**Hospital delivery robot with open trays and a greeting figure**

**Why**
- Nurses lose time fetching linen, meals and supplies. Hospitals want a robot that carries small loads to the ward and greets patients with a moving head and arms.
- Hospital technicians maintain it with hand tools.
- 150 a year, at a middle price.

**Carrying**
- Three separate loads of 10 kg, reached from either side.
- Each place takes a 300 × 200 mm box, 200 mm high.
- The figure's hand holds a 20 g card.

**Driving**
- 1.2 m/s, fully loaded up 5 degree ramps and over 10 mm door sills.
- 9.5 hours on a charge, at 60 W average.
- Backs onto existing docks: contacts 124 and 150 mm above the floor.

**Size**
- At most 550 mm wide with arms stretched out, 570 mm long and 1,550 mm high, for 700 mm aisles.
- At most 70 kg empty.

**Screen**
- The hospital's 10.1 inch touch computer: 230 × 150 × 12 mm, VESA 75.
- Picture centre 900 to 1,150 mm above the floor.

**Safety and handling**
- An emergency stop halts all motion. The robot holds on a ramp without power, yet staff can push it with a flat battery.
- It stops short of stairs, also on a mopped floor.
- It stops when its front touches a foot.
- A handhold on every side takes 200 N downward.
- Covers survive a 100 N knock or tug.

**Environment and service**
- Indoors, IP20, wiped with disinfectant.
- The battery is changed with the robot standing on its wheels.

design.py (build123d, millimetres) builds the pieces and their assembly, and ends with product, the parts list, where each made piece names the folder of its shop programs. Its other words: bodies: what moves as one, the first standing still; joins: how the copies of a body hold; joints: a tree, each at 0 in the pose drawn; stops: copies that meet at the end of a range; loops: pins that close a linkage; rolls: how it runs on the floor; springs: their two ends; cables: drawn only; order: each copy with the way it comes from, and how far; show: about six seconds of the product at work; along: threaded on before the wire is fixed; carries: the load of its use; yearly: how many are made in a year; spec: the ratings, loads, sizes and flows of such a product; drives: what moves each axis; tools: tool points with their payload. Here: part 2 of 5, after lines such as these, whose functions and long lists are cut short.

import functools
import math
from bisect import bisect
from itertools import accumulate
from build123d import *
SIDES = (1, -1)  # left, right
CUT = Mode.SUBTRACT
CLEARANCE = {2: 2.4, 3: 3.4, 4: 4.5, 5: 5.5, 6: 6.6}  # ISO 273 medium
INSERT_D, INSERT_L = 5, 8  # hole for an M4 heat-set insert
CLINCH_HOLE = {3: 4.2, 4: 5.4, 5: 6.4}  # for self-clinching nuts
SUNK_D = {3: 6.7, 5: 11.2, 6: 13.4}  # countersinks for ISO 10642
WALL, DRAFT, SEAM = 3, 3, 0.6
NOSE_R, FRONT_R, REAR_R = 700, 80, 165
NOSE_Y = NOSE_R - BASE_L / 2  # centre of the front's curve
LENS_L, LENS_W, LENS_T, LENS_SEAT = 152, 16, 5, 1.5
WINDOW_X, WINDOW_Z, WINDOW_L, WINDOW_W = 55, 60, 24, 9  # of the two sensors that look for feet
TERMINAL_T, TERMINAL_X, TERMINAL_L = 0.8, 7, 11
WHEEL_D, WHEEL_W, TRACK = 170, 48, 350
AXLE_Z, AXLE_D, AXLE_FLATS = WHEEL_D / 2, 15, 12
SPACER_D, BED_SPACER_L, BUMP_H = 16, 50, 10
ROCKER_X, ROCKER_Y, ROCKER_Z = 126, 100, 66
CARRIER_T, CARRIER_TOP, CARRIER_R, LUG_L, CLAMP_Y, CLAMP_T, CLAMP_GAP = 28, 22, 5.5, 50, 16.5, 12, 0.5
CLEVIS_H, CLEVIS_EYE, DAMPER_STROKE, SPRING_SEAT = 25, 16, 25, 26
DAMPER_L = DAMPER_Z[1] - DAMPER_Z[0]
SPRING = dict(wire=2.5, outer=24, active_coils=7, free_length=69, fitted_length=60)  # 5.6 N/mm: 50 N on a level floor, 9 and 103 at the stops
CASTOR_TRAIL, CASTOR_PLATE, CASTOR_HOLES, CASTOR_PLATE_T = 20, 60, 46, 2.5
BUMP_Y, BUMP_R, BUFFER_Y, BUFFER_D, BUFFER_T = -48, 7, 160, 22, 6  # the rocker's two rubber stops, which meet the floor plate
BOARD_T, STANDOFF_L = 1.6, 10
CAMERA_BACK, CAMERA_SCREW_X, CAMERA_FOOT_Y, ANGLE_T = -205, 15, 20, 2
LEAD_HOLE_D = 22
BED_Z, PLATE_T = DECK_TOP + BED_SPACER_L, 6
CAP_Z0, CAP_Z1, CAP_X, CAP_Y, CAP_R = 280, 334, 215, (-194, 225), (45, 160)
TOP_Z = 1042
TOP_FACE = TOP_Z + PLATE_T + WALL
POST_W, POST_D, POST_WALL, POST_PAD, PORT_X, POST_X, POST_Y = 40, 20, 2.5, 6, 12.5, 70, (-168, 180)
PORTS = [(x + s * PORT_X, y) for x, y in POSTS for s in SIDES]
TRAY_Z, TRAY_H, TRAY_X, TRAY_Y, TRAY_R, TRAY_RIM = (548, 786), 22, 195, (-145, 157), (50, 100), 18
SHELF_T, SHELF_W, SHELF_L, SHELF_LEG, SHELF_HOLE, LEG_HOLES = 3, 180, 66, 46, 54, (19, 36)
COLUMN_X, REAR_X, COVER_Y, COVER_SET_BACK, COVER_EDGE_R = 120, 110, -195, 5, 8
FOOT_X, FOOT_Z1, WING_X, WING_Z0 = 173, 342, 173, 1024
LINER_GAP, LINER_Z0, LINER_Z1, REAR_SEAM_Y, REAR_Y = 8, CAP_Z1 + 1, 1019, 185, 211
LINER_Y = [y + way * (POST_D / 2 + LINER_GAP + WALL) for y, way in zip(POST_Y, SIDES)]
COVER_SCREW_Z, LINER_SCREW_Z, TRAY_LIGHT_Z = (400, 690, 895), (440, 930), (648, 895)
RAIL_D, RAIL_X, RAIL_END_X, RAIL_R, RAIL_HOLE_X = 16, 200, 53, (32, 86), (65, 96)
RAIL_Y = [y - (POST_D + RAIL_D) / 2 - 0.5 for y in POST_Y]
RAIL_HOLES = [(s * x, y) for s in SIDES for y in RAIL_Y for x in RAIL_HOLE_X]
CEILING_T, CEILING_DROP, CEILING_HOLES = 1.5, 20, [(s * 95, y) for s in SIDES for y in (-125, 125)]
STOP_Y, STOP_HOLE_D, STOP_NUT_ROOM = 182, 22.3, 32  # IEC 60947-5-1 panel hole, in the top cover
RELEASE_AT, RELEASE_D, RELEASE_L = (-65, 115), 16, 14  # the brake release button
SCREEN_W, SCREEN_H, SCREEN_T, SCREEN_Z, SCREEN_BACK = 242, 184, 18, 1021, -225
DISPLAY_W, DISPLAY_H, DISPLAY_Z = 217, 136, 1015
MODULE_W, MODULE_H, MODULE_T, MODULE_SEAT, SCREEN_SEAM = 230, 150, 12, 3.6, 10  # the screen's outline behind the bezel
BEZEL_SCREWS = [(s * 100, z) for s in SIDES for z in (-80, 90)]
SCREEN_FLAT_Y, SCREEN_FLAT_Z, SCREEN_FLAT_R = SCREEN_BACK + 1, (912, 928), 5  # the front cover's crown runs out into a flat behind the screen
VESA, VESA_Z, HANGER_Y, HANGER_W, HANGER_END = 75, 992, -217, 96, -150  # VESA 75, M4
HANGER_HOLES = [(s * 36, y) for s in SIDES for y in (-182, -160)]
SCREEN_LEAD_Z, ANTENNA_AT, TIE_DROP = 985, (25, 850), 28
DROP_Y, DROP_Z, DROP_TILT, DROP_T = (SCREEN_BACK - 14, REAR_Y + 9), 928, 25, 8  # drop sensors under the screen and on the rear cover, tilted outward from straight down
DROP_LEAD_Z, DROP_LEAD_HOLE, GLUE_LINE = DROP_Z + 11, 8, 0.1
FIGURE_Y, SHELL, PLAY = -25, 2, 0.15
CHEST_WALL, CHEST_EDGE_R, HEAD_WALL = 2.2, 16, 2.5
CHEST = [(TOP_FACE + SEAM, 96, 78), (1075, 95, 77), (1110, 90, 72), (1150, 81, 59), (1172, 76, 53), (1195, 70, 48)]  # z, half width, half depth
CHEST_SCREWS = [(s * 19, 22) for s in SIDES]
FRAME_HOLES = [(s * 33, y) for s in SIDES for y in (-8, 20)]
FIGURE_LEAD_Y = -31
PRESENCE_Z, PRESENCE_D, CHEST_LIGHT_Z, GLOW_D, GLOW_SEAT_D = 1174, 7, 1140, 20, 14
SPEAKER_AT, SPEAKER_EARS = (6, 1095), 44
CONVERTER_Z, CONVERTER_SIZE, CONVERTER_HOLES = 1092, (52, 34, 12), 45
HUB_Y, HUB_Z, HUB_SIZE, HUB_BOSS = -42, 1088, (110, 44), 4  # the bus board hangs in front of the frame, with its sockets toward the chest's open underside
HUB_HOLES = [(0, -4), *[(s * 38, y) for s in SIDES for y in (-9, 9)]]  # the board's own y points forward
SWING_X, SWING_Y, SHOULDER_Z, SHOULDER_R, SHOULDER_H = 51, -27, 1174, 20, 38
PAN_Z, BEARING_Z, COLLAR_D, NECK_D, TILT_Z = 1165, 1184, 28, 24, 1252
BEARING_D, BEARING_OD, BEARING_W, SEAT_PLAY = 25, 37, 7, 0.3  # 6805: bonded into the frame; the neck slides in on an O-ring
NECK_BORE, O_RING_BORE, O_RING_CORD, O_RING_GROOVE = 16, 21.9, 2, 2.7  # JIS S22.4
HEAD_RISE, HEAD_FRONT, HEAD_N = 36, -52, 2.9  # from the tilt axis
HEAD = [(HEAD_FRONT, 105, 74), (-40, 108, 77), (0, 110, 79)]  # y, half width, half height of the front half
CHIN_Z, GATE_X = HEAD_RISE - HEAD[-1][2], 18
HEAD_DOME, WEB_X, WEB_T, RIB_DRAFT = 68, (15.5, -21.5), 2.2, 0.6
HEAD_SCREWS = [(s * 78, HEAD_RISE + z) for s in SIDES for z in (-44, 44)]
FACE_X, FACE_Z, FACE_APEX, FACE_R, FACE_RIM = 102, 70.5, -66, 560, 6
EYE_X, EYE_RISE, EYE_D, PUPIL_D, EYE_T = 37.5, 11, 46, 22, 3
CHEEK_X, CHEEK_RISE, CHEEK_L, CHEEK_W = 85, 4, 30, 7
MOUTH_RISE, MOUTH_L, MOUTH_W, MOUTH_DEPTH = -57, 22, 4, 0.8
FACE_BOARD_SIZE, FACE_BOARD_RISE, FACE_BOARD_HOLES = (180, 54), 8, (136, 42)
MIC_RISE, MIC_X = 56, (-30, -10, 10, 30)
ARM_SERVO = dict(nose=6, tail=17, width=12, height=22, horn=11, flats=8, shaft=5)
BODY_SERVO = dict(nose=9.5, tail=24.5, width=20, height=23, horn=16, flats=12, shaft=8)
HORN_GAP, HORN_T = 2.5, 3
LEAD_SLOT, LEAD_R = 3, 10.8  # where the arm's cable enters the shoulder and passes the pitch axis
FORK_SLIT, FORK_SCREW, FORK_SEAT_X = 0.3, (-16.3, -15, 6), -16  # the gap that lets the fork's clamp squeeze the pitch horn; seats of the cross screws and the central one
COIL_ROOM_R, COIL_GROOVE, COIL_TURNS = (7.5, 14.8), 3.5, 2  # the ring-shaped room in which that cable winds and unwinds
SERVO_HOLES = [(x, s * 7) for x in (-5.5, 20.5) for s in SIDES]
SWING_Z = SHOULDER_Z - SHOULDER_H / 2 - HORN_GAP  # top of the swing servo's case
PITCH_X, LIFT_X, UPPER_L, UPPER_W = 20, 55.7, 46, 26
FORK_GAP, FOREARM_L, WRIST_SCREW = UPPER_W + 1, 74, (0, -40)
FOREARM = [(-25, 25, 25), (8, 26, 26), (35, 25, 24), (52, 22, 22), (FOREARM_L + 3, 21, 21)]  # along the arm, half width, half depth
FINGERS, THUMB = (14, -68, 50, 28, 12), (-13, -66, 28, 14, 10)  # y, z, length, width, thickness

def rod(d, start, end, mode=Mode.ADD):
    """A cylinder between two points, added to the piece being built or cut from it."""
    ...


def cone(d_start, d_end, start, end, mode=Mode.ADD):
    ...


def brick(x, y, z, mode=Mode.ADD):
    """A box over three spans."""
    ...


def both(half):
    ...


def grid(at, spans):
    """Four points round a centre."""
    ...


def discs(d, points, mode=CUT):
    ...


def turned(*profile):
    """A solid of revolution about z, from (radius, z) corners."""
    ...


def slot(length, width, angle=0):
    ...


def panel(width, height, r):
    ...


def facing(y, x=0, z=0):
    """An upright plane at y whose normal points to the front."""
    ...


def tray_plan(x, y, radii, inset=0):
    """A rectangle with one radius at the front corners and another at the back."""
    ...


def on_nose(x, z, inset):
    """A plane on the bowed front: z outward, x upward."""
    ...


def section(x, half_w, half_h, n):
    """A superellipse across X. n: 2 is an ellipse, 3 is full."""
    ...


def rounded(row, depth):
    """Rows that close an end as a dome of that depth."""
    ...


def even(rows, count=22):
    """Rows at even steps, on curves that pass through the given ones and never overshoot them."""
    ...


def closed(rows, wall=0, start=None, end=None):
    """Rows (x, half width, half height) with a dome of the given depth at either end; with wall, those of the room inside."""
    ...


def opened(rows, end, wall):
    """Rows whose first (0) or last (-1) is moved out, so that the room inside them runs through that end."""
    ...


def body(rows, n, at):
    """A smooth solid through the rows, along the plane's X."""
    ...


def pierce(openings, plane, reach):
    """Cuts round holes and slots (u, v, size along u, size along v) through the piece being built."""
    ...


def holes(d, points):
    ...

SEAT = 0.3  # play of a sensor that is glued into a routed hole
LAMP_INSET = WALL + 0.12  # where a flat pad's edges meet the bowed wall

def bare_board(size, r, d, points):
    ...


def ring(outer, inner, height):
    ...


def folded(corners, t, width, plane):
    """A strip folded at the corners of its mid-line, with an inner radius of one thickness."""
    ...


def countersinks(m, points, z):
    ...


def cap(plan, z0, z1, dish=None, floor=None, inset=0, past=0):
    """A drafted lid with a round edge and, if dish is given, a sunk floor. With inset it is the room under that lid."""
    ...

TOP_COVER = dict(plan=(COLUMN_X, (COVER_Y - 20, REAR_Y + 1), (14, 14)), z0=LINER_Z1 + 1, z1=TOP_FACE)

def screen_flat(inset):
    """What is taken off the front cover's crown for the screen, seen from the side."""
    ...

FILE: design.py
def shield(inset, past=0):
    """The front cover as a solid: an I-shaped pan with a bowed face."""
    grow = past * math.tan(math.radians(DRAFT)) - inset
    with BuildSketch(facing(COVER_Y + past)) as outline:
        for x, z0, z1 in ((COLUMN_X, CAP_Z0, TOP_FACE), (FOOT_X, CAP_Z0, FOOT_Z1), (WING_X, WING_Z0, TOP_FACE)):
            with Locations((0, (z0 + z1) / 2)):
                Rectangle(2 * (x + grow), z1 - z0 + 2 * grow)
        fillet([v for v in outline.vertices() if abs(v.X) > FOOT_X - 10], 11 + grow)
        fillet([v for v in outline.vertices() if abs(abs(v.X) - COLUMN_X - grow) < 0.01], 14 - grow)
    r = NOSE_R - COVER_SET_BACK - inset
    with BuildPart() as part:
        extrude(outline.sketch, 45 + past, taper=DRAFT)
        add(Solid.make_cylinder(r, TOP_FACE + 50, Plane((0, NOSE_Y, 0), x_dir=(0, 1, 0))), mode=Mode.INTERSECT)
        fillet(part.faces().sort_by(Axis.Y)[0].edges(), COVER_EDGE_R - inset)
        extrude(Plane.YZ * screen_flat(inset), WING_X, both=True, mode=CUT)
        rim = [e for e in part.edges(Select.LAST) if e.center().Z > SCREEN_FLAT_Z[0] and e.bounding_box().max.Y < SCREEN_FLAT_Y + inset + 0.01]
        fillet(ShapeList(rim).filter_by(Axis.X, reverse=True), SCREEN_FLAT_R - inset)
    return part.part


VESA_HOLES = grid((0, VESA_Z), (VESA, VESA))
FRONT_COVER_OPENINGS = holes(13, VESA_HOLES) + holes(LEAD_HOLE_D, [(0, SCREEN_LEAD_Z)])


def make_front_cover():
    with BuildPart() as part:
        add(shield(0))
        add(shield(WALL, past=1), mode=CUT)
        pierce(FRONT_COVER_OPENINGS, facing(COVER_Y), 60)
    return part.part


def trough(half, edge_y, face_y, inset=0, past=0):
    """A column cover as a solid, from its trimmed edges at edge_y to its flat face; it runs past its open ends by past."""
    way, lean = math.copysign(1, face_y - edge_y), math.tan(math.radians(DRAFT))
    foot, crown = half - inset + past * lean, half - inset - (abs(face_y - edge_y) - inset) * lean
    with BuildPart() as part:
        with BuildSketch(Plane.XY.offset(LINER_Z0 - past)) as outline:
            corners = [(foot, edge_y - way * past), (crown, face_y - way * inset), (-crown, face_y - way * inset), (-foot, edge_y - way * past)]
            Polygon(*corners[::int(way)], align=None)
            fillet(outline.vertices().group_by(Axis.Y)[-1 if way > 0 else 0], COVER_EDGE_R - inset)
        extrude(amount=LINER_Z1 - LINER_Z0 + 2 * past)
    return part.part


FRONT_LINER = (COLUMN_X, COVER_Y + SEAM, LINER_Y[0])
REAR_LINER = (REAR_X, REAR_SEAM_Y - SEAM, LINER_Y[1])
REAR_COVER = (REAR_X, REAR_SEAM_Y, REAR_Y)
LINER_SCREWS = [(s * POST_X, z) for z in LINER_SCREW_Z for s in SIDES]
COVER_SCREWS = [(s * POST_X, z) for z in COVER_SCREW_Z for s in SIDES]
LINER_OPENINGS = holes(CLEARANCE[4] + 1, LINER_SCREWS) + [(0, z - SHELF_T / 2, SHELF_W + 8, 8) for z in TRAY_Z]
FRONT_LINER_OPENINGS = LINER_OPENINGS + [(0, z, LENS_W + 1.5, LENS_L + 1.5) for z in TRAY_LIGHT_Z]


def column_cover(sizes, openings):
    with BuildPart() as part:
        add(trough(*sizes))
        add(trough(*sizes, inset=WALL, past=1), mode=CUT)
        pierce(openings, facing(sizes[2]), 10)
    return part.part


def make_front_liner():
    return column_cover(FRONT_LINER, FRONT_LINER_OPENINGS)


def make_rear_liner():
    return column_cover(REAR_LINER, LINER_OPENINGS)


def make_rear_cover():
    return column_cover(REAR_COVER, holes(DROP_LEAD_HOLE, [(0, DROP_LEAD_Z)]))


DROP_SEATS = [Pos(0, y, DROP_Z) * Rot(180 - s * DROP_TILT, 0, 0) for y, s in zip(DROP_Y, SIDES)]  # front and rear; each sensor looks along its z
HOOD_AT, SCREEN_AT = Pos(0, REAR_Y + GLUE_LINE, DROP_Z), facing(SCREEN_BACK, z=DISPLAY_Z).location


def make_sensor_hood():
    """Bonded to the rear cover at y = 0, over the hole for its leads; it holds the rear drop sensor at its tilt."""
    seat = Plane(HOOD_AT.inverse() * DROP_SEATS[1])
    with BuildPart() as part:
        extrude(seat * Pos(0, WINDOW_W / 2) * panel(WINDOW_L + 2 * WALL, 2 * WINDOW_W + 2 * WALL, 4), -2.5 * DROP_T)
        fillet(part.faces().sort_by(Axis(seat.origin, seat.z_dir))[0].edges(), 3)
        split(bisect_by=facing(0), keep=Keep.BOTTOM)
        extrude(seat * slot(WINDOW_L + SEAT, WINDOW_W + SEAT), -DROP_T, mode=CUT)
        extrude(seat.offset(-DROP_T) * Pos(0, 3) * panel(DROP_LEAD_HOLE, WINDOW_W + 2, 1), -DROP_T, mode=CUT)
    return part.part


FRONT_PAD = on_nose(POST_X, 0, COVER_SET_BACK + LAMP_INSET)
FRONT_BOSS_L = POST_Y[0] - POST_D / 2 - FRONT_PAD.origin.Y
REAR_BOSS_L = REAR_Y - WALL - POST_Y[1] - POST_D / 2


def cover_boss(length, lean=0):
    """Stands on a post at z = 0, with an insert; its pad is bonded to the cover."""
    pad = Plane(Location((0, 0, length), (0, lean, 0)))
    with BuildPart() as part:
        rod(11, (0, 0, 0), (0, 0, length - 1.5))
        extrude(pad * panel(24, 24, 4), -3)
        rod(INSERT_D, (0, 0, 0), (0, 0, INSERT_L + 4), CUT)
    return part.part


def make_front_cover_boss():
    return cover_boss(FRONT_BOSS_L, math.degrees(math.asin(FRONT_PAD.z_dir.X)))


def make_liner_boss():
    return ring(16, CLEARANCE[4], LINER_GAP)


def make_rear_cover_boss():
    return cover_boss(REAR_BOSS_L)


def on_figure(points):
    return [(x, y + FIGURE_Y) for x, y in points]


FIGURE_SCREWS = on_figure(FRAME_HOLES)
TOP_THREADS, TOP_SUNK = {4: CEILING_HOLES + HANGER_HOLES}, {6: PORTS, 5: RAIL_HOLES}
FIGURE_OPENINGS = holes(LEAD_HOLE_D, on_figure([(0, FIGURE_LEAD_Y)])) + holes(CLEARANCE[4], FIGURE_SCREWS)
TOP_OPENINGS = FIGURE_OPENINGS + holes(STOP_HOLE_D, [(0, STOP_Y)]) + holes(RELEASE_D + SEAT, [RELEASE_AT])
RAIL_NOTCH_W, RAIL_NOTCH_Z = RAIL_D + 2, TOP_Z + 1


def make_top_plate():
    with BuildPart() as part:
        with BuildSketch():
            add(tray_plan(COLUMN_X - 9, (COVER_Y + 1, REAR_Y - 8), (5, 8)))
            discs(STOP_NUT_ROOM, [(0, STOP_Y), RELEASE_AT])
            for m, points in TOP_THREADS.items():
                discs(m, points)
        extrude(amount=PLATE_T)
        pierce(FIGURE_OPENINGS, Plane.XY, PLATE_T)
        for m, points in TOP_SUNK.items():
            pierce(holes(CLEARANCE[m], points), Plane.XY, PLATE_T)
            countersinks(m, points, PLATE_T)
    return part.part


def make_top_cover():
    with BuildPart() as part:
        add(cap(**TOP_COVER))
        add(cap(**TOP_COVER, inset=WALL, past=1), mode=CUT)
        split(bisect_by=facing(COVER_Y + SEAM), keep=Keep.BOTTOM)
        pierce(TOP_OPENINGS, Plane.XY.offset(TOP_FACE), 10)
        for y in RAIL_Y:
            brick(both(RAIL_X), (y - RAIL_NOTCH_W / 2, y + RAIL_NOTCH_W / 2), (LINER_Z1, RAIL_NOTCH_Z), CUT)
    return part.part


def make_ceiling_sheet():
    with BuildPart() as part:
        with BuildSketch():
            add(tray_plan(COLUMN_X - 5, (LINER_Y[0] + 1, RAIL_Y[1] - 4), (4, 4)))
            discs(CLEARANCE[4], CEILING_HOLES)
        extrude(amount=CEILING_T)
    return part.part


def make_rail():
    """One side of the loop, of solid bar, tapped through; the other side is the same piece turned over."""
    (front, rear), (front_r, rear_r) = RAIL_Y, RAIL_R
    with BuildPart() as part:
        with BuildLine() as path:
            Line((RAIL_END_X, front), (RAIL_X - front_r, front))
            CenterArc((RAIL_X - front_r, front + front_r), front_r, -90, 90)
            Line((RAIL_X, front + front_r), (RAIL_X, rear - rear_r))
            CenterArc((RAIL_X - rear_r, rear - rear_r), rear_r, 0, 90)
            Line((RAIL_X - rear_r, rear), (RAIL_END_X, rear))
        with BuildSketch(Plane((RAIL_END_X, front, 0), z_dir=(1, 0, 0))):
            Circle(RAIL_D / 2)
        sweep(path=path.wire())
        pierce(holes(5, [p for p in RAIL_HOLES if p[0] > 0]), Plane.XY, RAIL_D)
    return part.part


HANGER_DROP = TOP_Z - VESA_Z + VESA / 2 + 10


def make_screen_bracket():
    """Hangs under the top plate, whose underside is z = 0; its face is y = 0."""
    with BuildPart() as part:
        add(folded([(SHELF_T / 2, -HANGER_DROP), (SHELF_T / 2, -SHELF_T / 2), (HANGER_END - HANGER_Y, -SHELF_T / 2)], SHELF_T, HANGER_W, Plane.YZ))
        pierce(holes(CLEARANCE[4], [(x, y - HANGER_Y) for x, y in HANGER_HOLES]), Plane.XY, 5)
        pierce(holes(CLEARANCE[4], VESA_HOLES) + holes(LEAD_HOLE_D, [(0, SCREEN_LEAD_Z)]), facing(0, z=-TOP_Z), 5)
    return part.part


SCREEN_CAMERA_Z, SCREEN_CAMERA_D = DISPLAY_H / 2 + 15, 8  # above the display's middle


@functools.cache
def screen_case():
    """Housing and bezel as one. Its back is z = 0 and its front +z; the origin is behind the picture's middle."""
    rise, seat = SCREEN_Z - DISPLAY_Z, Plane(SCREEN_AT.inverse() * DROP_SEATS[0])
    with BuildPart() as part:
        extrude(Pos(0, rise) * panel(SCREEN_W, SCREEN_H, 10), SCREEN_T)
        fillet(part.edges().group_by(Axis.Z)[0], 3)
        fillet(part.edges().group_by(Axis.Z)[-1], 2)
        extrude(Pos(0, rise, SHELL) * panel(SCREEN_W - 2 * SHELL, SCREEN_H - 2 * SHELL, 8), SCREEN_T - 2 * SHELL, mode=CUT)
        extrude(Pos(0, 0, SCREEN_T) * panel(DISPLAY_W + 1, DISPLAY_H + 1, 1), -SHELL, mode=CUT)
        for x, z in VESA_HOLES:
            rod(11, (x, z - DISPLAY_Z, SCREEN_BACK - HANGER_Y), (x, z - DISPLAY_Z, MODULE_SEAT))
        for x, z in BEZEL_SCREWS:
            rod(8.6, (x, z, SHELL), (x, z, SCREEN_T - SHELL))
            rod(5.2, (x, z, 0), (x, z, SCREEN_SEAM - 4), CUT)
            rod(2.6, (x, z, 0), (x, z, SCREEN_SEAM), CUT)
            rod(1.7, (x, z, 0), (x, z, SCREEN_T - 1.5), CUT)
        openings = holes(CLEARANCE[4], VESA_HOLES) + holes(LEAD_HOLE_D, [(0, SCREEN_LEAD_Z)])
        pierce(openings, Plane((0, -DISPLAY_Z, 0)), 10)
        pierce(holes(SCREEN_CAMERA_D + SEAT, [(0, SCREEN_CAMERA_Z)]), Plane.XY.offset(SCREEN_T), 3)
        extrude(seat * slot(WINDOW_L + 2 * SHELL, WINDOW_W + 2 * SHELL), -DROP_T - 1.2)  # the front drop sensor's seat
        extrude(seat * slot(WINDOW_L + SEAT, WINDOW_W + SEAT), DROP_T, both=True, mode=CUT)
        extrude(seat * Pos(0, -WINDOW_W / 4) * panel(DROP_LEAD_HOLE, WINDOW_W, 1).moved(Pos(0, 0, -DROP_T)), -SHELL, mode=CUT)
    return part.part


def make_screen_housing():
    return half_of(screen_case(), Plane.XY.offset(SCREEN_SEAM), Keep.BOTTOM)


def make_screen_bezel():
    return half_of(screen_case(), Plane.XY.offset(SCREEN_SEAM), Keep.TOP)


# ---------------------------------------------------------------- figure

def horn_outline(servo, play=0):
    """A servo's output disc: round, with two flats that carry the torque."""
    with BuildSketch() as sketch:
        Circle(servo["horn"] / 2 + play)
        Rectangle(2 * servo["horn"], servo["flats"] + 2 * play, mode=Mode.INTERSECT)
    return sketch.sketch


def horn_pocket(plane, servo, before=0):
    """Room for a horn whose inner face lies on the plane."""
    extrude(plane.offset(-before) * horn_outline(servo, 0.1), HORN_T + before, mode=CUT)


def servo_pocket(plane):
    """Room for an arm servo's case and the necks of its shaft; the plane is its middle."""
    s = ARM_SERVO
    corner = Plane((-s["nose"] - PLAY, -s["width"] / 2 - PLAY, -s["height"] / 2 - PLAY))
    add(plane * Solid.make_box(s["nose"] + s["tail"] + 2 * PLAY, s["width"] + 2 * PLAY, s["height"] + 2 * PLAY, corner), mode=CUT)
    rod(s["horn"] + 0.8, plane.origin - plane.z_dir * 14, plane.origin + plane.z_dir * 14, CUT)


def screw_way(plane, d, reach):
    """A tapping screw across a parting plane: head side on +z, pilot hole on -z."""
    at = lambda z: plane.from_local_coords((0, 0, z))
    rod(2 * d + 0.8, at(SHELL), at(reach), CUT)
    rod(d + 0.3, at(0), at(SHELL), CUT)
    rod(round(0.78 * d, 1), at(0), at(-9), CUT)


def half_of(whole, plane, keep):
    with BuildPart() as part:
        add(whole)
        split(bisect_by=plane, keep=keep)
    return part.part


UPWARD = Plane((0, 0, 0), x_dir=(0, 0, 1), z_dir=(0, -1, 0))  # lofts along z: widths in x, heights in y
CHEST_TOP = CHEST[-1][0]


def chest_body(wall):
    with BuildPart() as part:
        add(body(closed(opened(CHEST, 0, wall), wall), 2.6, UPWARD))
        fillet(part.faces().sort_by(Axis.Z)[-1].edges(), CHEST_EDGE_R - wall)
    return part.part


def on_chest(z):
    """A plane that just clears the chest's front at that height, z outward."""
    fine = even(CHEST, 150)
    (z0, _, d0), (z1, _, d1) = next(pair for pair in zip(fine, fine[1:]) if pair[1][0] >= z)
    return Plane((0, -d0 - (d1 - d0) * (z - z0) / (z1 - z0), z), x_dir=(1, 0, 0), z_dir=(0, z0 - z1, d0 - d1)).offset(0.2)


PRESENCE, CHEST_LIGHT = on_chest(PRESENCE_Z), on_chest(CHEST_LIGHT_Z)
GRILLE = [SPEAKER_AT, *[(SPEAKER_AT[0] + r * math.cos(k * math.tau / count), SPEAKER_AT[1] + r * math.sin(k * math.tau / count))
                        for r, count in ((8, 6), (16, 12)) for k in range(count)]]
CHEST_DRILLINGS = [(PRESENCE_D + SEAT, PRESENCE, 8), (GLOW_SEAT_D + 0.25, CHEST_LIGHT, 10),  # diameter, mouth, depth
                   *[(8, Plane((s * (SWING_X - 15), SWING_Y, SHOULDER_Z + LEAD_SLOT / 2), z_dir=(s, 0, 0)), 14) for s in SIDES],
                   *[(5, Plane((s * CHEST[0][1], y, z), z_dir=(s, 0, 0)), 14) for s in SIDES for y, z in GRILLE]]


def shoulder_nook(side, grow):
    """The corner of the chest in which a shoulder swings."""
    gap = SHOULDER_R + 1.3 + grow
    with BuildPart() as part:
        with BuildSketch(Plane.XY.offset(SWING_Z + 2 - grow)):
            with Locations((side * (SWING_X - gap + 50), SWING_Y + gap + 1.5 - 50)):
                RectangleRounded(100, 100, gap)
        extrude(amount=70, taper=-1.5)
    return part.part


@functools.cache
def chest_outside():
    with BuildPart() as part:
        add(chest_body(0))
        for side in SIDES:
            add(shoulder_nook(side, 0), mode=CUT)
    return part.part


@functools.cache
def chest_moulding():
    with BuildPart() as room:
        add(chest_body(CHEST_WALL))
        for side in SIDES:
            add(shoulder_nook(side, 1.8), mode=CUT)
    with BuildPart() as part:
        add(chest_outside())
        add(room.part, mode=CUT)
        pierce(holes(COLLAR_D + 2, [(0, 0)]) + holes(3.2, CHEST_SCREWS), Plane.XY.offset(CHEST_TOP), 4)
        pierce(holes(BODY_SERVO["horn"] + 2, [(s * SWING_X, SWING_Y) for s in SIDES]), Plane.XY.offset(SWING_Z), 3)
    return part.part


def make_chest():
    with BuildPart() as part:
        add(chest_moulding())
        for d, mouth, depth in CHEST_DRILLINGS:
            rod(d, mouth.origin, mouth.offset(-depth).origin, CUT)
    return part.part


SHELF = 3  # of the frame, under each servo
FRAME_X, FRAME_T, FRAME_Y, GUSSET_H = 25, 5, (-18, 29), 22
SWING_SERVOS = [Plane((s * SWING_X, SWING_Y, SWING_Z), x_dir=(0, 1, 0)) for s in SIDES]
PAN_SERVO = Plane((0, 0, PAN_Z), x_dir=(0, 1, 0))


def servo_screws(servo):
    """The seats of the four screws under a body servo, looking away from it."""
    return [Plane(servo.from_local_coords((x, y, -BODY_SERVO["height"] - SHELF)), z_dir=-servo.z_dir) for x, y in SERVO_HOLES]


def make_chest_frame():
    """Carries the two swing servos, the pan servo, the neck bearing, the speakers, the bus board and the servos' converter."""
    swing_seat, pan_seat, top = SWING_Z - BODY_SERVO["height"], PAN_Z - BODY_SERVO["height"], BEARING_Z + BEARING_W
    with BuildPart() as part:
        for s in SIDES:
            brick((s * (FRAME_X - FRAME_T), s * FRAME_X), FRAME_Y, (TOP_FACE, top))
            brick((s * FRAME_X, s * 39), FRAME_Y, (TOP_FACE, TOP_FACE + SHELF))
            brick((s * (FRAME_X - FRAME_T), s * (SWING_X + 11)), (SWING_Y - 11, 0), (swing_seat - SHELF, swing_seat))
            brick((s * FRAME_X, s * 39), (FRAME_Y[0], FRAME_Y[0] + 3), (swing_seat, swing_seat + 14))
        with BuildSketch(facing(FRAME_Y[0], z=swing_seat - SHELF)):
            for s in SIDES:
                Polygon(*[(s * FRAME_X, 0), (s * FRAME_X, -GUSSET_H), (s * (SWING_X + 11), -3), (s * (SWING_X + 11), 0)][::s], align=None)
        extrude(amount=3, dir=(0, 1, 0))
        brick(both(FRAME_X), (FRAME_Y[0], FRAME_Y[0] + 3), (TOP_FACE, swing_seat - 10))
        brick(both(FRAME_X), FRAME_Y, (pan_seat - SHELF, pan_seat))
        brick(both(FRAME_X), (-22, FRAME_Y[1]), (BEARING_Z - 2, top))
        rod(BEARING_OD + SEAT_PLAY, (0, 0, BEARING_Z), (0, 0, top), CUT)
        rod(BEARING_OD - 3, (0, 0, BEARING_Z - 2), (0, 0, top), CUT)
        brick(both(FRAME_X), (FRAME_Y[0] + 9, FRAME_Y[1] - 9), (pan_seat + 5, BEARING_Z - 7), CUT)
        brick(both(FRAME_X - 9), (FRAME_Y[0], FRAME_Y[0] + 3), (TOP_FACE, HUB_Z - 4), CUT)
        for x, y in CHEST_SCREWS:
            rod(7, (x, y, top), (x, y, CHEST_TOP - CHEST_WALL))
            rod(2.3, (x, y, BEARING_Z), (x, y, CHEST_TOP), CUT)
        for x, y in FRAME_HOLES:
            rod(11, (x, y, TOP_FACE), (x, y, TOP_FACE + 11))
            rod(INSERT_D, (x, y, TOP_FACE), (x, y, TOP_FACE + INSERT_L + 1.5), CUT)
        for seat in (seat for servo in (*SWING_SERVOS, PAN_SERVO) for seat in servo_screws(servo)):
            rod(CLEARANCE[2], seat.origin, seat.origin - seat.z_dir * SHELF, CUT)
        shelf, (reach, ahead) = HUB_Z + HUB_BOSS + SHELF, max(HUB_HOLES)
        brick(both(FRAME_X), (HUB_Y, FRAME_Y[0]), (shelf - SHELF, shelf))
        for s in SIDES:
            extrude(Pos(0, HUB_Y + s * ahead, shelf) * slot(2 * reach + 6, 6), -SHELF)
            with BuildSketch(Plane.YZ.offset(s * (FRAME_X - FRAME_T / 2))):
                Polygon((HUB_Y - ahead, shelf - SHELF), (FRAME_Y[0], shelf - SHELF), (FRAME_Y[0], shelf + 11), (HUB_Y - ahead, shelf + 2), align=None)
            extrude(amount=FRAME_T / 2, both=True)
        for x, y in HUB_HOLES:
            rod(6, (x, HUB_Y - y, HUB_Z), (x, HUB_Y - y, shelf))
            rod(1.7, (x, HUB_Y - y, HUB_Z), (x, HUB_Y - y, shelf), CUT)
        pierce(holes(1.7, [(s * CONVERTER_HOLES / 2, CONVERTER_Z) for s in SIDES]), facing(FRAME_Y[1]), 7)
        pierce(holes(1.7, [(SPEAKER_AT[0], SPEAKER_AT[1] + s * SPEAKER_EARS / 2) for s in SIDES]), Plane.YZ, FRAME_X)
    return part.part


def make_servo_bus_board():
    return bare_board(HUB_SIZE, 8, 2.7, HUB_HOLES)


TILT_SERVO = Plane((BODY_SERVO["height"] / 2, 0, TILT_Z), x_dir=(0, 0, 1), z_dir=(1, 0, 0))
NECK_FLOOR, PIVOT_D, PIVOT_X = PAN_Z + HORN_GAP + HORN_T + 3, 8, (WEB_X[1] - 1.4, WEB_X[1] + 1.4)


def make_neck():
    """A hollow post on the pan servo's horn, with a cradle for the tilt servo and the pivot opposite its horn."""
    cheek, top, room = -BODY_SERVO["height"] / 2, TILT_Z - 14, BODY_SERVO["width"] / 2 + 0.25
    journal, collar, floor = (BEARING_D - SEAT_PLAY) / 2, BEARING_Z + BEARING_W, TILT_Z - BODY_SERVO["nose"] - 0.25
    with BuildPart() as part:
        add(turned((0, PAN_Z + HORN_GAP), (journal - 1, PAN_Z + HORN_GAP), (journal, PAN_Z + HORN_GAP + 1), (journal, collar), (COLLAR_D / 2, collar),
                   (COLLAR_D / 2, CHEST_TOP), (NECK_D / 2, CHEST_TOP + 2), (NECK_D / 2, top), (0, top)))
        brick((cheek - SHELF, NECK_D / 2 + 0.5), both(room + SHELF), (top - 10, TILT_Z + BODY_SERVO["tail"]))
        brick((cheek, NECK_D), both(room), (floor, TILT_Z + BODY_SERVO["tail"]), CUT)
        rod(NECK_BORE, (0, 0, NECK_FLOOR), (0, 0, floor), CUT)
        add(Pos(0, 0, BEARING_Z + (BEARING_W - O_RING_GROOVE) / 2) * ring(COLLAR_D, O_RING_BORE, O_RING_GROOVE), mode=CUT)
        rod(PIVOT_D, (cheek - SHELF, 0, TILT_Z), (PIVOT_X[0], 0, TILT_Z))
        for x0, x1 in ((cheek - SHELF, PIVOT_X[1]), (PIVOT_X[0], PIVOT_X[0] - 2)):  # collars that hold the head's web
            rod(PIVOT_D + 3, (x0, 0, TILT_Z), (x1, 0, TILT_Z))
        horn_pocket(PAN_SERVO.offset(HORN_GAP), BODY_SERVO)
        rod(CLEARANCE[3], (0, 0, PAN_Z), (0, 0, NECK_FLOOR), CUT)
        for seat in servo_screws(TILT_SERVO):
            rod(CLEARANCE[2], seat.origin, seat.origin - seat.z_dir * SHELF, CUT)
        for z0, z1 in ((NECK_FLOOR, BEARING_Z - 0.5), (top - 20, top - 4)):  # cable windows
            brick(both(5), (-COLLAR_D, 0), (z0, z1), CUT)
        brick(both(5), (-COLLAR_D, -BODY_SERVO["horn"] / 2 - 1.2), (PAN_Z, NECK_FLOOR), CUT)  # the leads lie in this groove while the neck goes through its bearing
    return part.part


BACKWARD = Plane((0, 0, HEAD_RISE), x_dir=(0, 1, 0), z_dir=(0, 0, 1))  # lofts along y: widths in x, heights in z
TILT_HORN = Plane((BODY_SERVO["height"] / 2 + HORN_GAP, 0, 0), x_dir=(0, 0, 1), z_dir=(1, 0, 0))
HEAD_SEAMS = [Plane((x, 0, z), z_dir=(0, 1, 0)) for x, z in HEAD_SCREWS]


def face_outline(y, inset):
    return Face(BACKWARD * section(y, FACE_X - inset, FACE_Z - inset, HEAD_N))


BOSS_CORE, SCREW_WELL = (3.6, 5.4), (6.6, 8)  # narrow and wide end of the holes that core out the front's and the back's bosses


def head_rows(way, wall):
    if way < 0:
        return closed(opened(HEAD, -1, wall), wall)
    return rounded((HEAD_DOME - wall, *(half - wall for half in HEAD[-1][1:])), 0.6 * wall - HEAD_DOME)[::-1]


@functools.cache
def head_outside(way):
    """The front (-1) or back (1) half as a solid; the origin is on the tilt axis, in the parting plane."""
    with BuildPart() as part:
        add(body(head_rows(way, 0), HEAD_N, BACKWARD))
        brick((GATE_X - 3, GATE_X + 3), (0, way * 2.2), (CHIN_Z, CHIN_Z + 1.5))  # the flat on which the gate is cut off
        for x, z in HEAD_SCREWS:
            sizes, near, far = (SCREW_WELL, SHELL, HEAD_DOME) if way > 0 else (BOSS_CORE, -11, HEAD_FRONT - 1)
            cone(*sizes, (x, near, z), (x, far, z), CUT)
    return part.part


def head_shell(way):
    """The front's webs, whose roots the face hides, take the tilt servo's horn and the neck's pivot. The back has none, so that its dome shows no sink."""
    with BuildSketch(facing(-way * 2)) as ribs:
        if way < 0:
            with Locations(*[(x, -22) for x in WEB_X]):
                Rectangle(WEB_T, 70)
            with Locations((WEB_X[0] + 7, 0), (WEB_X[1] - 7, 9)):
                Rectangle(14, 1.2)  # back the horn, and stiffen the webs against a push on the head's side
        with Locations(*[(x, z + math.copysign(20, z - HEAD_RISE)) for x, z in HEAD_SCREWS]):
            Rectangle(1.2 if way < 0 else 1, 40)
    with BuildSketch(Plane.XY.offset(-60)) as throat:
        Polygon((NECK_D / 2 + 1.8, 0), (NECK_D / 2 + 1, 33), (-NECK_D / 2 - 1, 33), (-NECK_D / 2 - 1.8, 0), (-NECK_D / 2 - 1, -33), (NECK_D / 2 + 1, -33), align=None)
        fillet([v for v in throat.vertices() if abs(v.Y) > 1], 11)
    with BuildPart() as room:
        add(body(head_rows(way, HEAD_WALL), HEAD_N, BACKWARD))
        for rib in ribs.sketch.faces():
            add(Solid.extrude_taper(rib if way < 0 else -rib, (0, way * 72, 0), -RIB_DRAFT), mode=CUT)
        for x, z in HEAD_SCREWS:
            cone(*((10, 11.5) if way > 0 else (7, 10)), (x, -way * 2, z), (x, way * 70, z), CUT)
    with BuildPart() as part:
        add(head_outside(way))
        add(room.part, mode=CUT)
        extrude(throat.sketch, 38, mode=CUT)
        horn_pocket(TILT_HORN.offset(0.1), BODY_SERVO, before=1)
        rod(PIVOT_D + 0.3, (PIVOT_X[0] - 1, 0, 0), (PIVOT_X[1] + 1, 0, 0), CUT)
        if way > 0:
            pierce(holes(3.2, HEAD_SCREWS), facing(0), SHELL + 1)
        else:
            for x, z in HEAD_SCREWS:
                cone(2.45, 2.2, (x, 0, z), (x, -12, z), CUT)
            pierce(holes(2, [(x, HEAD_RISE + MIC_RISE) for x in MIC_X]), facing(HEAD_FRONT), HEAD_WALL + 1)
            extrude(FACE_BOARD * panel(FACE_BOARD_SIZE[0] + 2, FACE_BOARD_SIZE[1] + 2, 17), 3, both=True, mode=CUT)
    return part.part


def make_head_front():
    return head_shell(-1)


def make_head_back():
    return head_shell(1)


def make_head_cradle():
    """Bonded into the back of the head; its two cheeks close on the front's webs, round the horn and the pivot."""
    span, height = (WEB_X[1] - 6, WEB_X[0] + 6), both(13)
    with BuildPart() as part:
        brick(span, (HEAD_DOME / 2, HEAD_DOME), height)
        add(body(head_rows(1, HEAD_WALL + 3), HEAD_N, BACKWARD), mode=CUT)
        for x in WEB_X:
            brick((x - WEB_T / 2, x + WEB_T / 2), (0, HEAD_DOME), height)
        brick(WEB_X, (20, HEAD_DOME), both(1))
        add(body(head_rows(1, HEAD_WALL), HEAD_N, BACKWARD), mode=Mode.INTERSECT)
        horn_pocket(TILT_HORN.offset(0.1), BODY_SERVO, before=1)
        rod(PIVOT_D + 0.3, (PIVOT_X[0] - 1, 0, 0), (PIVOT_X[1] + 1, 0, 0), CUT)
    return part.part


def on_face(x, rise):
    """A plane on the domed face, z outward."""
    out = Vector(x, -math.sqrt(FACE_R ** 2 - x * x - rise * rise), rise) / FACE_R
    return Plane(Vector(0, FACE_APEX + FACE_R, HEAD_RISE) + out * FACE_R, x_dir=Vector(0, 0, 1).cross(out), z_dir=out)


EYES = [on_face(s * EYE_X, EYE_RISE).offset(-EYE_T) for s in SIDES]
CHEEKS = [on_face(s * CHEEK_X, CHEEK_RISE).offset(-EYE_T) for s in SIDES]
FACE_BOARD = facing(HEAD_FRONT + 0.4 + BOARD_T, z=HEAD_RISE + FACE_BOARD_RISE)
EYE_LEDS = [((EYE_D + PUPIL_D) / 4 * math.cos(a), (EYE_D + PUPIL_D) / 4 * math.sin(a)) for a in (k * math.pi / 3 for k in range(6))]

def make_face_plate():
    """A black dome, located by four pegs and bonded to the head's front. The eye rings and cheek lights lie in seats with light holes behind them."""
    centre = Plane((0, FACE_APEX + FACE_R, HEAD_RISE), x_dir=(0, 1, 0))
    with BuildPart() as room:
        extrude(face_outline(HEAD_FRONT + 3, FACE_RIM + 2), 25, dir=(0, -1, 0))
        add(Solid.make_sphere(FACE_R - 2.5, centre), mode=Mode.INTERSECT)
        for eye in EYES:
            rod(EYE_D + 5, eye.offset(-2).origin, eye.offset(5).origin, CUT)
        for cheek in CHEEKS:
            extrude(cheek.offset(-1.5) * slot(CHEEK_L + 4, CHEEK_W + 4, 90), 7, mode=CUT)
        for x, z in HEAD_SCREWS:
            rod(8, (x, HEAD_FRONT, z), (x, FACE_APEX, z), CUT)
        for at in grid((0, 0), FACE_BOARD_HOLES):
            rod(6, FACE_BOARD.from_local_coords((*at, BOARD_T)), FACE_BOARD.from_local_coords((*at, 20)), CUT)
    with BuildPart() as part:
        extrude(face_outline(HEAD_FRONT, 0), 25, dir=(0, -1, 0))
        add(Solid.make_sphere(FACE_R, centre), mode=Mode.INTERSECT)
        fillet(part.faces().filter_by(GeomType.SPHERE).edges(), 3)
        add(room.part, mode=CUT)
        for x, z in HEAD_SCREWS:
            rod(BOSS_CORE[1] - 1, (x, HEAD_FRONT + 3, z), (x, HEAD_FRONT, z))
        extrude(on_face(0, MOUTH_RISE) * slot(MOUTH_L, MOUTH_W), MOUTH_DEPTH, both=True, mode=CUT)
        for x in MIC_X:
            rod(1.5, (x, HEAD_FRONT, HEAD_RISE + MIC_RISE), (x, FACE_APEX, HEAD_RISE + MIC_RISE), CUT)
        for eye in EYES:
            add(eye * ring(EYE_D + 0.4, PUPIL_D - 0.4, 6), mode=CUT)
            pierce(holes(9, EYE_LEDS), eye, 2.5)
        for cheek in CHEEKS:
            extrude(cheek * slot(CHEEK_L + 0.4, CHEEK_W + 0.4, 90), 6, mode=CUT)
            extrude(cheek * slot(CHEEK_L - 6, CHEEK_W - 3, 90), -2, mode=CUT)
        pierce(holes(1.7, grid((0, 0), FACE_BOARD_HOLES)), FACE_BOARD.offset(BOARD_T), 6.5)
    return part.part


def make_eye_ring():
    return ring(EYE_D, PUPIL_D, EYE_T)


def make_cheek_light():
    with BuildPart() as part:
        extrude(slot(CHEEK_L, CHEEK_W, 90), EYE_T)
    return part.part


def make_face_board():
    return bare_board(FACE_BOARD_SIZE, 16, 2.7, grid((0, 0), FACE_BOARD_HOLES))


PITCH_SERVO = Plane((PITCH_X, 0, 0), x_dir=(0, 0, -1), z_dir=(1, 0, 0))
SHOULDER_END = PITCH_X + ARM_SERVO["height"] / 2 + 1.6
SHOULDER_SEAMS = [Plane((0, s * 11, 0)) for s in SIDES]
SHOULDER_FLOOR = HORN_T + 3 - SHOULDER_H / 2


def shoulder_body(inset):
    with BuildPart() as part:
        extrude(Pos(30, 0, 0) * slot(100 - 2 * inset, 2 * (SHOULDER_R - inset)), SHOULDER_H / 2 - inset, both=True)
        fillet([e for e in part.edges() if abs(e.center().Z) > 1], 11 - inset)
        split(bisect_by=Plane.YZ.offset(SHOULDER_END - inset), keep=Keep.BOTTOM)
    return part.part


@functools.cache
def shoulder():
    """The origin is where the swing and pitch axes cross; +x is outward. The halves close round the pitch servo."""
    cable_slot = half_of(ring(2 * SHOULDER_R + 2, 2 * SHOULDER_R - 7, LEAD_SLOT), Plane.YZ.offset(-1), Keep.BOTTOM)
    with BuildPart() as room:
        add(shoulder_body(SHELL))
        brick((PITCH_X - 13, SHOULDER_END), both(8), (-SHOULDER_H, 0), CUT)
        brick((PITCH_X + 5, PITCH_X + 8), both(8), (0, SHOULDER_H), CUT)
        rod(20, (0, 0, -SHOULDER_H), (0, 0, SHOULDER_FLOOR), CUT)
        for seam in SHOULDER_SEAMS:
            rod(8, seam.offset(-SHOULDER_H).origin, seam.offset(SHOULDER_H).origin, CUT)
    with BuildPart() as part:
        add(shoulder_body(0))
        add(room.part, mode=CUT)
        servo_pocket(PITCH_SERVO)
        rod(2 * COIL_ROOM_R[1], (SHOULDER_END - SHELL - 0.5, 0, 0), (SHOULDER_END + 1, 0, 0), CUT)
        horn_pocket(Plane((0, 0, -SHOULDER_H / 2)), BODY_SERVO, before=1)
        rod(CLEARANCE[3], (0, 0, -SHOULDER_H), (0, 0, 0), CUT)
        add(cable_slot, mode=CUT)
        for seam in SHOULDER_SEAMS:
            screw_way(seam, 2.2, SHOULDER_H)
    return part.part


def make_shoulder_base():
    return half_of(shoulder(), Plane.XY, Keep.BOTTOM)


def make_shoulder_cap():
    return half_of(shoulder(), Plane.XY, Keep.TOP)


HORN_FACE = ARM_SERVO["height"] / 2 + HORN_GAP  # inner face of a horn, from the servo's middle
HORN_SCREW = HORN_FACE + HORN_T + 1.5
PITCH_HORN, FORK_BACK = PITCH_X + HORN_FACE - LIFT_X, SHOULDER_END + 0.6 - LIFT_X


def horn_seat(plane):
    """A fork's cheek on one horn: the keyed pocket and the sunk central screw."""
    horn_pocket(plane.offset(HORN_FACE), ARM_SERVO, before=0.5)
    rod(CLEARANCE[2], plane.origin, plane.offset(30).origin, CUT)
    rod(4.8, plane.offset(HORN_SCREW).origin, plane.offset(30).origin, CUT)


FORK_SCREWS = [facing(FORK_SCREW[1], FORK_SCREW[0], s * FORK_SCREW[2]) for s in SIDES]


@functools.cache
def fork_ball():
    """The ball between the pitch and lift axes. The origin is on the lift axis.
    A central screw draws the pitch horn's face onto the fork, and two cross screws draw the clamp onto the horn's flats."""
    back, r, (hub, rim) = FORK_BACK, SHOULDER_R, COIL_ROOM_R
    with BuildPart() as part:
        with BuildSketch():
            with BuildLine():
                Polyline((r, 0), (PITCH_HORN - 2, 0), (PITCH_HORN - 2, hub), (back + COIL_GROOVE, hub), (back + COIL_GROOVE, rim), (back, rim),
                         (back, r - 3.5), (back + 1.5, r - 2))
                TangentArc((0, r), (back + 1.5, r - 2), tangent=(-1, 0))
                CenterArc((0, 0), r, 0, 90)
            make_face()
        revolve(axis=Axis.X)
        brick((-FORK_GAP / 2, r), both(FORK_GAP / 2), both(r + 1), CUT)
        with BuildSketch(Plane.YZ.offset(PITCH_HORN + HORN_T)):
            Circle(ARM_SERVO["horn"] / 2 + 0.1)
            Rectangle(ARM_SERVO["flats"], 2 * r, mode=Mode.INTERSECT)
        extrude(amount=-2 * HORN_T, mode=CUT)
        rod(CLEARANCE[2], (PITCH_HORN, 0, 0), (0, 0, 0), CUT)
        rod(5.4, (FORK_SEAT_X, 0, 0), (0, 0, 0), CUT)
        with BuildSketch(Plane.YZ):  # the cable is laid into this slot before the clamp goes on
            with Locations((0, LEAD_R)):
                Circle(1.7)
                Rectangle(ARM_SERVO["flats"] / 2, 3.4, align=(Align.MAX, Align.CENTER))
        extrude(amount=back, mode=CUT)
        for seat in FORK_SCREWS:
            rod(4.8, seat.origin, seat.offset(r).origin, CUT)
            rod(2.5, seat.origin, seat.offset(FORK_SCREW[1] + ARM_SERVO["flats"] / 2 - FORK_SLIT / 2).origin, CUT)
            rod(1.7, seat.origin, seat.offset(-r - 1).origin, CUT)
        for s in SIDES:
            horn_seat(Plane((0, 0, 0), x_dir=(0, 0, -1), z_dir=(0, s, 0)))
    return part.part


def make_shoulder_fork():
    return half_of(fork_ball(), facing(FORK_SLIT - ARM_SERVO["flats"] / 2), Keep.BOTTOM)


def make_fork_clamp():
    return half_of(fork_ball(), facing(-ARM_SERVO["flats"] / 2), Keep.TOP)


LIFT_SERVO = Plane((0, 0, 0), x_dir=(0, 0, -1), z_dir=(0, 1, 0))
ELBOW_SERVO = Plane((0, 0, -UPPER_L), x_dir=(0, 0, 1), z_dir=(1, 0, 0))
UPPER_SEAMS = [Plane((s * 7, 0, -UPPER_L / 2), z_dir=(0, s, 0)) for s in SIDES]


def make_upper_arm():
    """Half of the upper arm, used twice; it holds the lift and elbow servos. The origin is on the lift axis."""
    half = UPPER_W / 2
    with BuildPart() as part:
        with BuildSketch(Plane((0, 0, -UPPER_L - half))):
            RectangleRounded(UPPER_W, UPPER_W, 6)
        extrude(amount=UPPER_L + UPPER_W)
        extrude(Plane.XZ * Pos(0, half - 50) * slot(100, UPPER_W + 0.02, 90), UPPER_W, both=True, mode=Mode.INTERSECT)
        extrude(Plane.YZ * Pos(0, 50 - UPPER_L - half) * slot(100, UPPER_W + 0.02, 90), UPPER_W, both=True, mode=Mode.INTERSECT)
        servo_pocket(LIFT_SERVO)
        servo_pocket(ELBOW_SERVO)
        brick(both(half + 1), both(2.5), (3, half + 1), CUT)  # cable ways
        brick(both(2.5), both(4), (-UPPER_L + 10, -10), CUT)
        brick(both(2.5), both(half + 1), (-UPPER_L - half - 1, -UPPER_L - 3), CUT)
        for seam in UPPER_SEAMS:
            screw_way(seam, 2.2, UPPER_W)
        split(bisect_by=facing(0), keep=Keep.BOTTOM)
    return part.part


DOWNWARD = Plane((0, 0, 0), x_dir=(0, 0, -1), z_dir=(0, 1, 0))  # lofts down the arm: widths in x, heights in y
WRIST_SEAM = Plane((0, *WRIST_SCREW), z_dir=(1, 0, 0))
GLOW_SEAT = 3 - FOREARM_L


def elbow_room(grow):
    """What the upper arm sweeps through in the forearm."""
    r = FORK_GAP / 2 + 0.1 + grow
    with BuildPart() as part:
        with BuildSketch(Plane.YZ):
            with Locations((r - 40, 40 - r)):
                RectangleRounded(80, 80, r)
        extrude(amount=FORK_GAP / 2 + grow, both=True)
    return part.part


def digit(y, z, length, width, thickness):
    """A rounded paddle that stands out of the wrist."""
    with BuildPart() as part:
        extrude(facing(y, z=z) * slot(length, width, 90), thickness / 2, both=True)
        fillet([e for e in part.edges() if abs(e.center().Y - y) > 1], thickness / 2 - 1)
    return part.part


@functools.cache
def forearm():
    """Forearm and mitten; the origin is on the elbow's axis and -y is the way it bends."""
    ends = dict(start=24, end=19)
    with BuildPart() as room:
        add(body(closed(FOREARM, SHELL, **ends), 2.2, DOWNWARD))
        add(elbow_room(1.8), mode=CUT)
        rod(15, (-30, 0, 0), (30, 0, 0), CUT)
        rod(8, WRIST_SEAM.offset(-30).origin, WRIST_SEAM.offset(30).origin, CUT)
        brick(both(30), both(30), (-FOREARM_L - 10, GLOW_SEAT + 4), CUT)
    with BuildPart() as part:
        add(body(closed(FOREARM, **ends), 2.2, DOWNWARD))
        add(digit(*FINGERS))
        add(digit(*THUMB))
        add(room.part, mode=CUT)
        add(elbow_room(0), mode=CUT)
        rod(GLOW_D + 0.6, (0, 0, GLOW_SEAT), (0, 0, -FOREARM_L - 30), CUT)
        rod(GLOW_SEAT_D + SEAT, (0, 0, GLOW_SEAT), (0, 0, GLOW_SEAT + 6), CUT)
        brick(both(2.5), (-12, 8), (-18, -8), CUT)  # cable slot
        for s in SIDES:
            horn_seat(Plane((0, 0, 0), x_dir=(0, 0, 1), z_dir=(s, 0, 0)))
        screw_way(WRIST_SEAM, 2.2, 30)
    return part.part


def make_forearm_cover():
    return half_of(forearm(), Plane.YZ, Keep.TOP)


def make_forearm_shell():
    return half_of(forearm(), Plane.YZ, Keep.BOTTOM)


# ---------------------------------------------------------------- bought units

def socket_screw(d, length, profile, key):
    """The origin is in the face that bears on the work; the shank points to -z."""
    top = max(z for _, z in profile)
    with BuildPart() as part:
        add(turned((0, -length), (0.4 * d, -length), (d / 2, 0.1 * d - length), *profile, (0, top)))
        with BuildSketch(Plane.XY.offset(top)):
            RegularPolygon(key / 2, 6, major_radius=False)
        extrude(amount=-0.35 * d, mode=CUT)
    return part.part


@functools.cache
def button_screw(d, length):  # ISO 7380
    r, h, key = {3: (2.85, 1.65, 2), 4: (3.8, 2.2, 2.5), 5: (4.75, 2.75, 3), 6: (5.25, 3.3, 4)}[d]
    return socket_screw(d, length, [(d / 2, 0), (r, 0), (r, 0.15 * h), (0.8 * r, 0.6 * h), (0.48 * r, h)], key)


@functools.cache
def cap_screw(d, length):  # ISO 4762
    r, key = {2: (1.9, 1.5), 6: (5, 5)}[d]
    return socket_screw(d, length, [(d / 2, 0), (r, 0), (r, d)], key)


@functools.cache
def sunk_screw(d, length):  # ISO 10642
    return socket_screw(d, length, [(d / 2, (d - SUNK_D[d]) / 2), (SUNK_D[d] / 2, 0)], max(d - 2, 2))


@functools.cache
def tapping_screw(d, length):
    r, h = 0.95 * d, 0.83 * d
    return turned((0, -length), (0.1 * d, -length), (d / 2, 0.8 * d - length), (d / 2, 0), (r, 0), (r, 0.55 * h), (0.65 * r, h), (0, h))


def set_screw(d, length):  # ISO 4026
    return socket_screw(d, length, [(d / 2, 0)], d / 2)


def make_stud():
    return turned((0, 0), (3, 0), (3, -30), (0, -30))


def grommet(bore):
    """Its flange bears on z = 0; the sleeve lines the hole toward -z."""
    r = LEAD_HOLE_D / 2
    return turned((bore / 2, 1.5), (r + 1.5, 1.5), (r + 1.5, 0), (r + 0.05, 0), (r + 0.05, -5.5), (r - 0.5, -6), (bore / 2, -6))


def make_insert():
    return turned((2, 0), (2, -INSERT_L), (INSERT_D / 2, -INSERT_L), (INSERT_D / 2, 0))


def clinch_nut(m):
    """The body stands on z = 0; the shank points to -z."""
    shank, (outside, height) = CLINCH_HOLE[m] / 2, {3: (3.15, 1.5), 4: (3.95, 2), 5: (4.35, 2)}[m]
    return turned((m / 2, -0.9), (shank, -0.9), (shank, 0), (outside, 0), (outside, height), (m / 2, height))


def make_terminal():
    """A ring tongue on z = 0, with its crimp barrel bent up."""
    with BuildPart() as part:
        with BuildSketch():
            with Locations((TERMINAL_X / 2, 0)):
                SlotCenterToCenter(TERMINAL_X, 7)
            Circle(1.6, mode=CUT)
        extrude(amount=TERMINAL_T)
        rod(5, (TERMINAL_X, 0, 0), (TERMINAL_X, 0, TERMINAL_L))
    return part.part


def make_cable_tie():
    """The pad lies on y = 0; the tie goes round the harness."""
    with BuildPart() as part:
        brick(both(12), (0, 1.5), both(12))
        add(Pos(0, 13, -2.5) * ring(24, 22, 5))
    return part.part


def make_o_ring():
    with BuildPart() as part:
        Torus((O_RING_BORE + O_RING_CORD) / 2, O_RING_CORD / 2)
    return part.part


def hex_standoff(m, flats, length):
    """Male to female: the stud points to -z."""
    with BuildPart() as part:
        with BuildSketch():
            RegularPolygon(flats / 2, 6, major_radius=False)
        extrude(amount=length)
        rod(m, (0, 0, 0), (0, 0, -5.5))
        rod(m, (0, 0, length), (0, 0, length - 8), CUT)
    return part.part


# 6.5 inch hub motor: z is the axle, outward, from the tyre's middle.
STATOR_R, MAGNET_R, RIM_R, STACK, SLOTS, POLES = 58, 62, 69, 26, 27, 30
HUB_BEARING = (AXLE_D / 2, 16, 13, 22)  # 6002: bore and outside radius, inner and outer face
AXLE_END = ROCKER_X - CARRIER_T / 2 - 3 - TRACK / 2


@functools.cache
def make_hub_stator():
    """The hollow axle with its flats, the spider and the toothed lamination stack."""
    with BuildPart() as part:
        with BuildSketch():
            Circle(38)
            with PolarLocations(47, SLOTS):
                Rectangle(20, 5)
            with PolarLocations(STATOR_R - 1.3, SLOTS):
                Rectangle(2, 11)
        extrude(amount=STACK / 2, both=True)
        for s in SIDES:
            add(turned((11, s * 2), (31, s * 2), (31, s * STACK), (11, s * STACK)), mode=CUT)
        rod(AXLE_D, (0, 0, AXLE_END), (0, 0, HUB_BEARING[3]))
        for s in SIDES:
            brick(both(AXLE_D), (s * AXLE_FLATS / 2, s * AXLE_D), (AXLE_END, ROCKER_X + CARRIER_T / 2 - TRACK / 2), CUT)
        rod(7, (0, 0, AXLE_END), (0, 0, -8), CUT)
    return part.part


def make_hub_winding():
    with BuildPart() as part:
        with BuildSketch():
            with PolarLocations(47, SLOTS):
                Rectangle(15, 8.8)
        extrude(amount=STACK / 2 + 3.5, both=True)
        add(Pos(0, 0, -STACK / 2 - 4.5) * ring(86, 78, 2))
        add(make_hub_stator(), mode=CUT)
    return part.part


def make_hub_sensor_board():
    with BuildPart() as part:
        add(Pos(0, 0, -STACK / 2 - BOARD_T) * ring(74, 44, BOARD_T))
    return part.part


def make_hub_brake():
    """Springs apply it; its coil, in the stator's outer hollow, lifts it."""
    return turned((11, 2), (31, 2), (31, STACK / 2), (37, STACK / 2), (37, 19.5), (25, 19.5), (25, STACK / 2), (11, STACK / 2))


def make_hub_magnets():
    with BuildPart() as part:
        with BuildSketch():
            Circle(MAGNET_R)
            Circle(STATOR_R + 0.5, mode=CUT)
            with PolarLocations(STATOR_R + 1, POLES):
                Rectangle(4, 1, mode=CUT)
        extrude(amount=STACK / 2, both=True)
    return part.part


def make_hub_rotor():
    _, seat, inner, outer = HUB_BEARING
    edge = WHEEL_W / 2
    return turned((0, edge), (0, outer + 0.5), (seat - 2, outer + 0.5), (seat - 2, outer), (seat, outer), (seat, inner + 1), (seat + 4, inner + 1), (seat + 8, 20),
                  (MAGNET_R, 20), (MAGNET_R, 4 - edge), (RIM_R, 4 - edge), (RIM_R, edge - 2), (RIM_R - 2, edge))


def make_hub_cover():
    _, seat, inner, outer = HUB_BEARING
    edge = WHEEL_W / 2
    with BuildPart() as part:
        add(turned((9, -edge), (RIM_R - 1, 1 - edge), (RIM_R, 4 - edge), (seat + 5, 4 - edge), (seat + 3, -inner - 2), (seat, -inner - 2), (seat, -outer), (9, -outer)))
        with Locations((0, 0, 0.8 - edge)):
            with PolarLocations(RIM_R - 4, 6):
                Cylinder(2.7, 2)
    return part.part


def make_hub_bearing():
    bore, outside, inner, outer = HUB_BEARING
    return ring(2 * outside, 2 * bore + 0.06, outer - inner)


def make_tyre():
    with BuildPart() as part:
        add(Pos(0, 0, 1 - WHEEL_W / 2) * ring(WHEEL_D, 2 * RIM_R, WHEEL_W - 2))
        fillet([e for e in part.edges().filter_by(GeomType.CIRCLE) if e.radius > RIM_R + 1], 9)
        for z in (-8, 8):
            add(Pos(0, 0, z - 1) * ring(WHEEL_D + 2, WHEEL_D - 4, 2), mode=CUT)
    return part.part


def castor_plate(castor):
    """The castor's parts stand on the floor, with the swivel on z."""
    top = castor["height"]
    with BuildPart() as part:
        with BuildSketch(Plane.XY.offset(top)):
            RectangleRounded(CASTOR_PLATE, CASTOR_PLATE, 6)
            discs(7, grid((0, 0), (CASTOR_HOLES, CASTOR_HOLES)))
        extrude(amount=-CASTOR_PLATE_T)
        add(Pos(0, 0, top) * turned((0, -1), (0, -18), (8, -18), (8, -15.1), (5, -15.1), (5, -10), (22, -10), (22, -1)))
    return part.part


def castor_fork(castor):
    axle, crown = (CASTOR_TRAIL, castor["d"] / 2), castor["height"] - 15
    with BuildPart() as part:
        with BuildSketch(Plane.YZ):
            Polygon((-15, crown), (axle[0] - 8, axle[1] - 5), (axle[0], axle[1] - 9), (axle[0] + 9, axle[1] - 2), (15, crown), align=None)
        extrude(amount=15, both=True)
        brick(both(12.5), both(50), (0, crown), CUT)
        add(Pos(0, 0, crown) * ring(44, 10.1, 4.95))
        rod(8, (-16.5, *axle), (16.5, *axle))
    return part.part


def castor_wheel(castor):
    with BuildPart() as part:
        add(Pos(0, 0, -12.4) * ring(castor["d"], 8.1, 24.8))
        fillet([e for e in part.edges().filter_by(GeomType.CIRCLE) if e.radius > 10], 6)
    return part.part


def make_bump_stop():
    """A rubber buffer with an M6 stud, which points to -z."""
    return turned((0, -10), (3, -10), (3, 0), (10, 0), (10, BUMP_H - 3), (BUMP_R, BUMP_H), (0, BUMP_H))


PISTON_Z, EYE_SLEEVE = (35, 41), (8, 5.1, CARRIER_T - 2 * ANGLE_T)


def damper_eye(z):
    """It turns on a steel sleeve, which the bolt clamps between the clevis's cheeks."""
    half = EYE_SLEEVE[2] / 2 - 0.2
    rod(14, (-6, 0, z), (6, 0, z))
    rod(11, (-half, 0, z), (half, 0, z))
    rod(EYE_SLEEVE[0] + 0.06, (-half, 0, z), (half, 0, z), CUT)


def make_damper_tube():
    """The origin is in the lower eye; the flange and its spigot seat the spring."""
    low, high = PISTON_Z[0] - DAMPER_STROKE / 2, PISTON_Z[1] + DAMPER_STROKE / 2
    with BuildPart() as part:
        add(turned((0, 4.5), (5, 4.5), (5, 10), (8, 10), (8, SPRING_SEAT - 3), (13, SPRING_SEAT - 3), (13, SPRING_SEAT), (9, SPRING_SEAT), (9, SPRING_SEAT + 3), (8, SPRING_SEAT + 3),
                   (8, high + 12), (3.03, high + 12), (3.03, high), (6.03, high), (6.03, low), (0, low)))
        damper_eye(0)
    return part.part


def make_damper_rod():
    seat, (low, high) = SPRING_SEAT + SPRING["fitted_length"], PISTON_Z
    with BuildPart() as part:
        add(turned((0, low), (6, low), (6, high), (3, high), (3, seat - 3), (9, seat - 3), (9, seat), (13, seat), (13, seat + 3), (5, seat + 3), (5, DAMPER_L - 4.5), (0, DAMPER_L - 4.5)))
        damper_eye(DAMPER_L)
    return part.part
